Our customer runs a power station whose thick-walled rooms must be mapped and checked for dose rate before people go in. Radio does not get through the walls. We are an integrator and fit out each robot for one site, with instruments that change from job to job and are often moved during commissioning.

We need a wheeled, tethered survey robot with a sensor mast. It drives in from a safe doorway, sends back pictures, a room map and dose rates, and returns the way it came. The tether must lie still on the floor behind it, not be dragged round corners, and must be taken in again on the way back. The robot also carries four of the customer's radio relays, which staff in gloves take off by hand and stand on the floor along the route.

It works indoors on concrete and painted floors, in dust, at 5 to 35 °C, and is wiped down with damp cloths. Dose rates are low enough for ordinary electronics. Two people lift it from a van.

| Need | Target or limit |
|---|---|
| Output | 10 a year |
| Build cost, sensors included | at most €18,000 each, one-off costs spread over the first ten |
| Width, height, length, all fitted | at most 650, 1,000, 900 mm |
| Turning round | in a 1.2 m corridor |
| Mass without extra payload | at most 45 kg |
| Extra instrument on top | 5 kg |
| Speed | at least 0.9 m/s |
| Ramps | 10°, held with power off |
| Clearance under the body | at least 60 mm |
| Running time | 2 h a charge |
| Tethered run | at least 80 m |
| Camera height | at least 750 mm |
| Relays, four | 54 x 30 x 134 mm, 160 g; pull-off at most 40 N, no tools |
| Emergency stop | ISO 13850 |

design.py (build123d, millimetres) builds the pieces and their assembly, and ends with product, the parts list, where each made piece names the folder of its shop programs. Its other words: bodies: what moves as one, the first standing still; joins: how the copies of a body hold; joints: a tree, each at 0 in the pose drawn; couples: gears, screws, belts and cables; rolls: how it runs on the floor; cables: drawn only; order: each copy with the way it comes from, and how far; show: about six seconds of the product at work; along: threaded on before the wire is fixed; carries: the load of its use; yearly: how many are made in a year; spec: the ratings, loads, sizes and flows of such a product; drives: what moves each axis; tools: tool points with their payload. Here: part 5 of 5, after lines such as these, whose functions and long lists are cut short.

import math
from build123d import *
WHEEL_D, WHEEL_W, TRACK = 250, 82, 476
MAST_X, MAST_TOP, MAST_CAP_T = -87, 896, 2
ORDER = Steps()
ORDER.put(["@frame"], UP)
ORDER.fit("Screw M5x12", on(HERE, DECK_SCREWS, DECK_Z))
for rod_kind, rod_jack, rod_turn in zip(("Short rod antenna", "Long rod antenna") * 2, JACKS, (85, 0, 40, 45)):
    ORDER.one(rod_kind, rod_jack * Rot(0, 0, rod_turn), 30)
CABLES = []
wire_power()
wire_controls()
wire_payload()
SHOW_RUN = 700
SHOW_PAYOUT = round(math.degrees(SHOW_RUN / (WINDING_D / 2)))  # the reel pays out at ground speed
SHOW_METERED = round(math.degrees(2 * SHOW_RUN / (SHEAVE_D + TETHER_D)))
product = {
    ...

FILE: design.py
    # Battery rail, 25.6 V, 40 A: pack (enabled by the key switch) > 40 A breaker > fuse block; 6 mm2.
    #   The charge socket joins it at the fuse block through a 10 A fuse, so the breaker isolates it too; 1.5 mm2.
    # Drive rail, 25.6 V, 40 A peak: fuse block > contactor > left and right motor controller (2 x 20 A each); 6 mm2.
    #   Wheel motors, 5 A rated and 10 A peak: a phase cable and a Hall and encoder cable each, from their side's controller.
    # Logic rail, 25.6 V, 10 A: fuse block > computer, stop relay, control board and 12 V converter; two-core cables.
    # 12 V rail, 5 A: converter > router (1 A), fibre converter, Ethernet switch (0.25 A each) and the lidar's interface box (0.85 A),
    #   which joins supply and Ethernet in the lidar's cable.
    # 5 V and 3.3 V, 1 A: made on the control board. The computer's USB feeds probes, inertial sensor and,
    #   through the hub on the mast, both cameras and their lamps (6 W from a port of 7.5 W).
    # Control board, 3 A: reel motor with its encoder, the sheave's sensor, four brakes (0.3 A each), two tail lights, fan, selector,
    #   brake release button, CAN to both controllers and a serial line to the computer; one cable each.
    #   Its plugs differ in series or pin count, but for those of the four brakes, and those of the lights and the fan.
    # Reel: the sheave meters the fibre, so pay-out follows the wheels at any winding radius, and a snag or an empty spool stops them.
    #   The motor's current limit (0 to 1.4 A) sets the pull, about 3 N. The level wind is belted to the reel shaft and needs no supply.
    # Stop button: two NC contacts in the stop relay's loop. The relay's five contacts drop the contactor's coil, both channels of
    #   the controllers' safe torque off, the reel motor's rail and the brakes' rail. The lit button resets it, but only if the
    #   contactor's mirror contact shows that it has opened.
    # Brake release: the latching button closes both sides of all four coils past relay and processor, on the brakes' own fuse, and
    #   bars driving. If the pack is dead, any 24 V source on the charge socket feeds it. The radio relays run on their own cells.
    "cables": CABLES,
    "order": ORDER,
    "show": [
        {"move": {"start button": 5}, "seconds": 0.3},
        {"move": {"start button": 0}, "light": True, "seconds": 0.3},
        {"move": {"roll": SHOW_RUN, "reel": SHOW_PAYOUT, "sheave": SHOW_METERED, "fan": 3600}, "seconds": 2.6},
        {"move": {"roll": 0, "reel": 0, "sheave": 0, "fan": 7200}, "seconds": 2.6},
        {"move": {"stop head": 5}, "seconds": 0.3},
    ],
    "spec": {"grams": 35000, "size": [TRACK + WHEEL_W, None, MAST_TOP + MAST_CAP_T], "volts": 25.6, "watts": 200, "run_hours": 2},  # the mass is an estimate
}
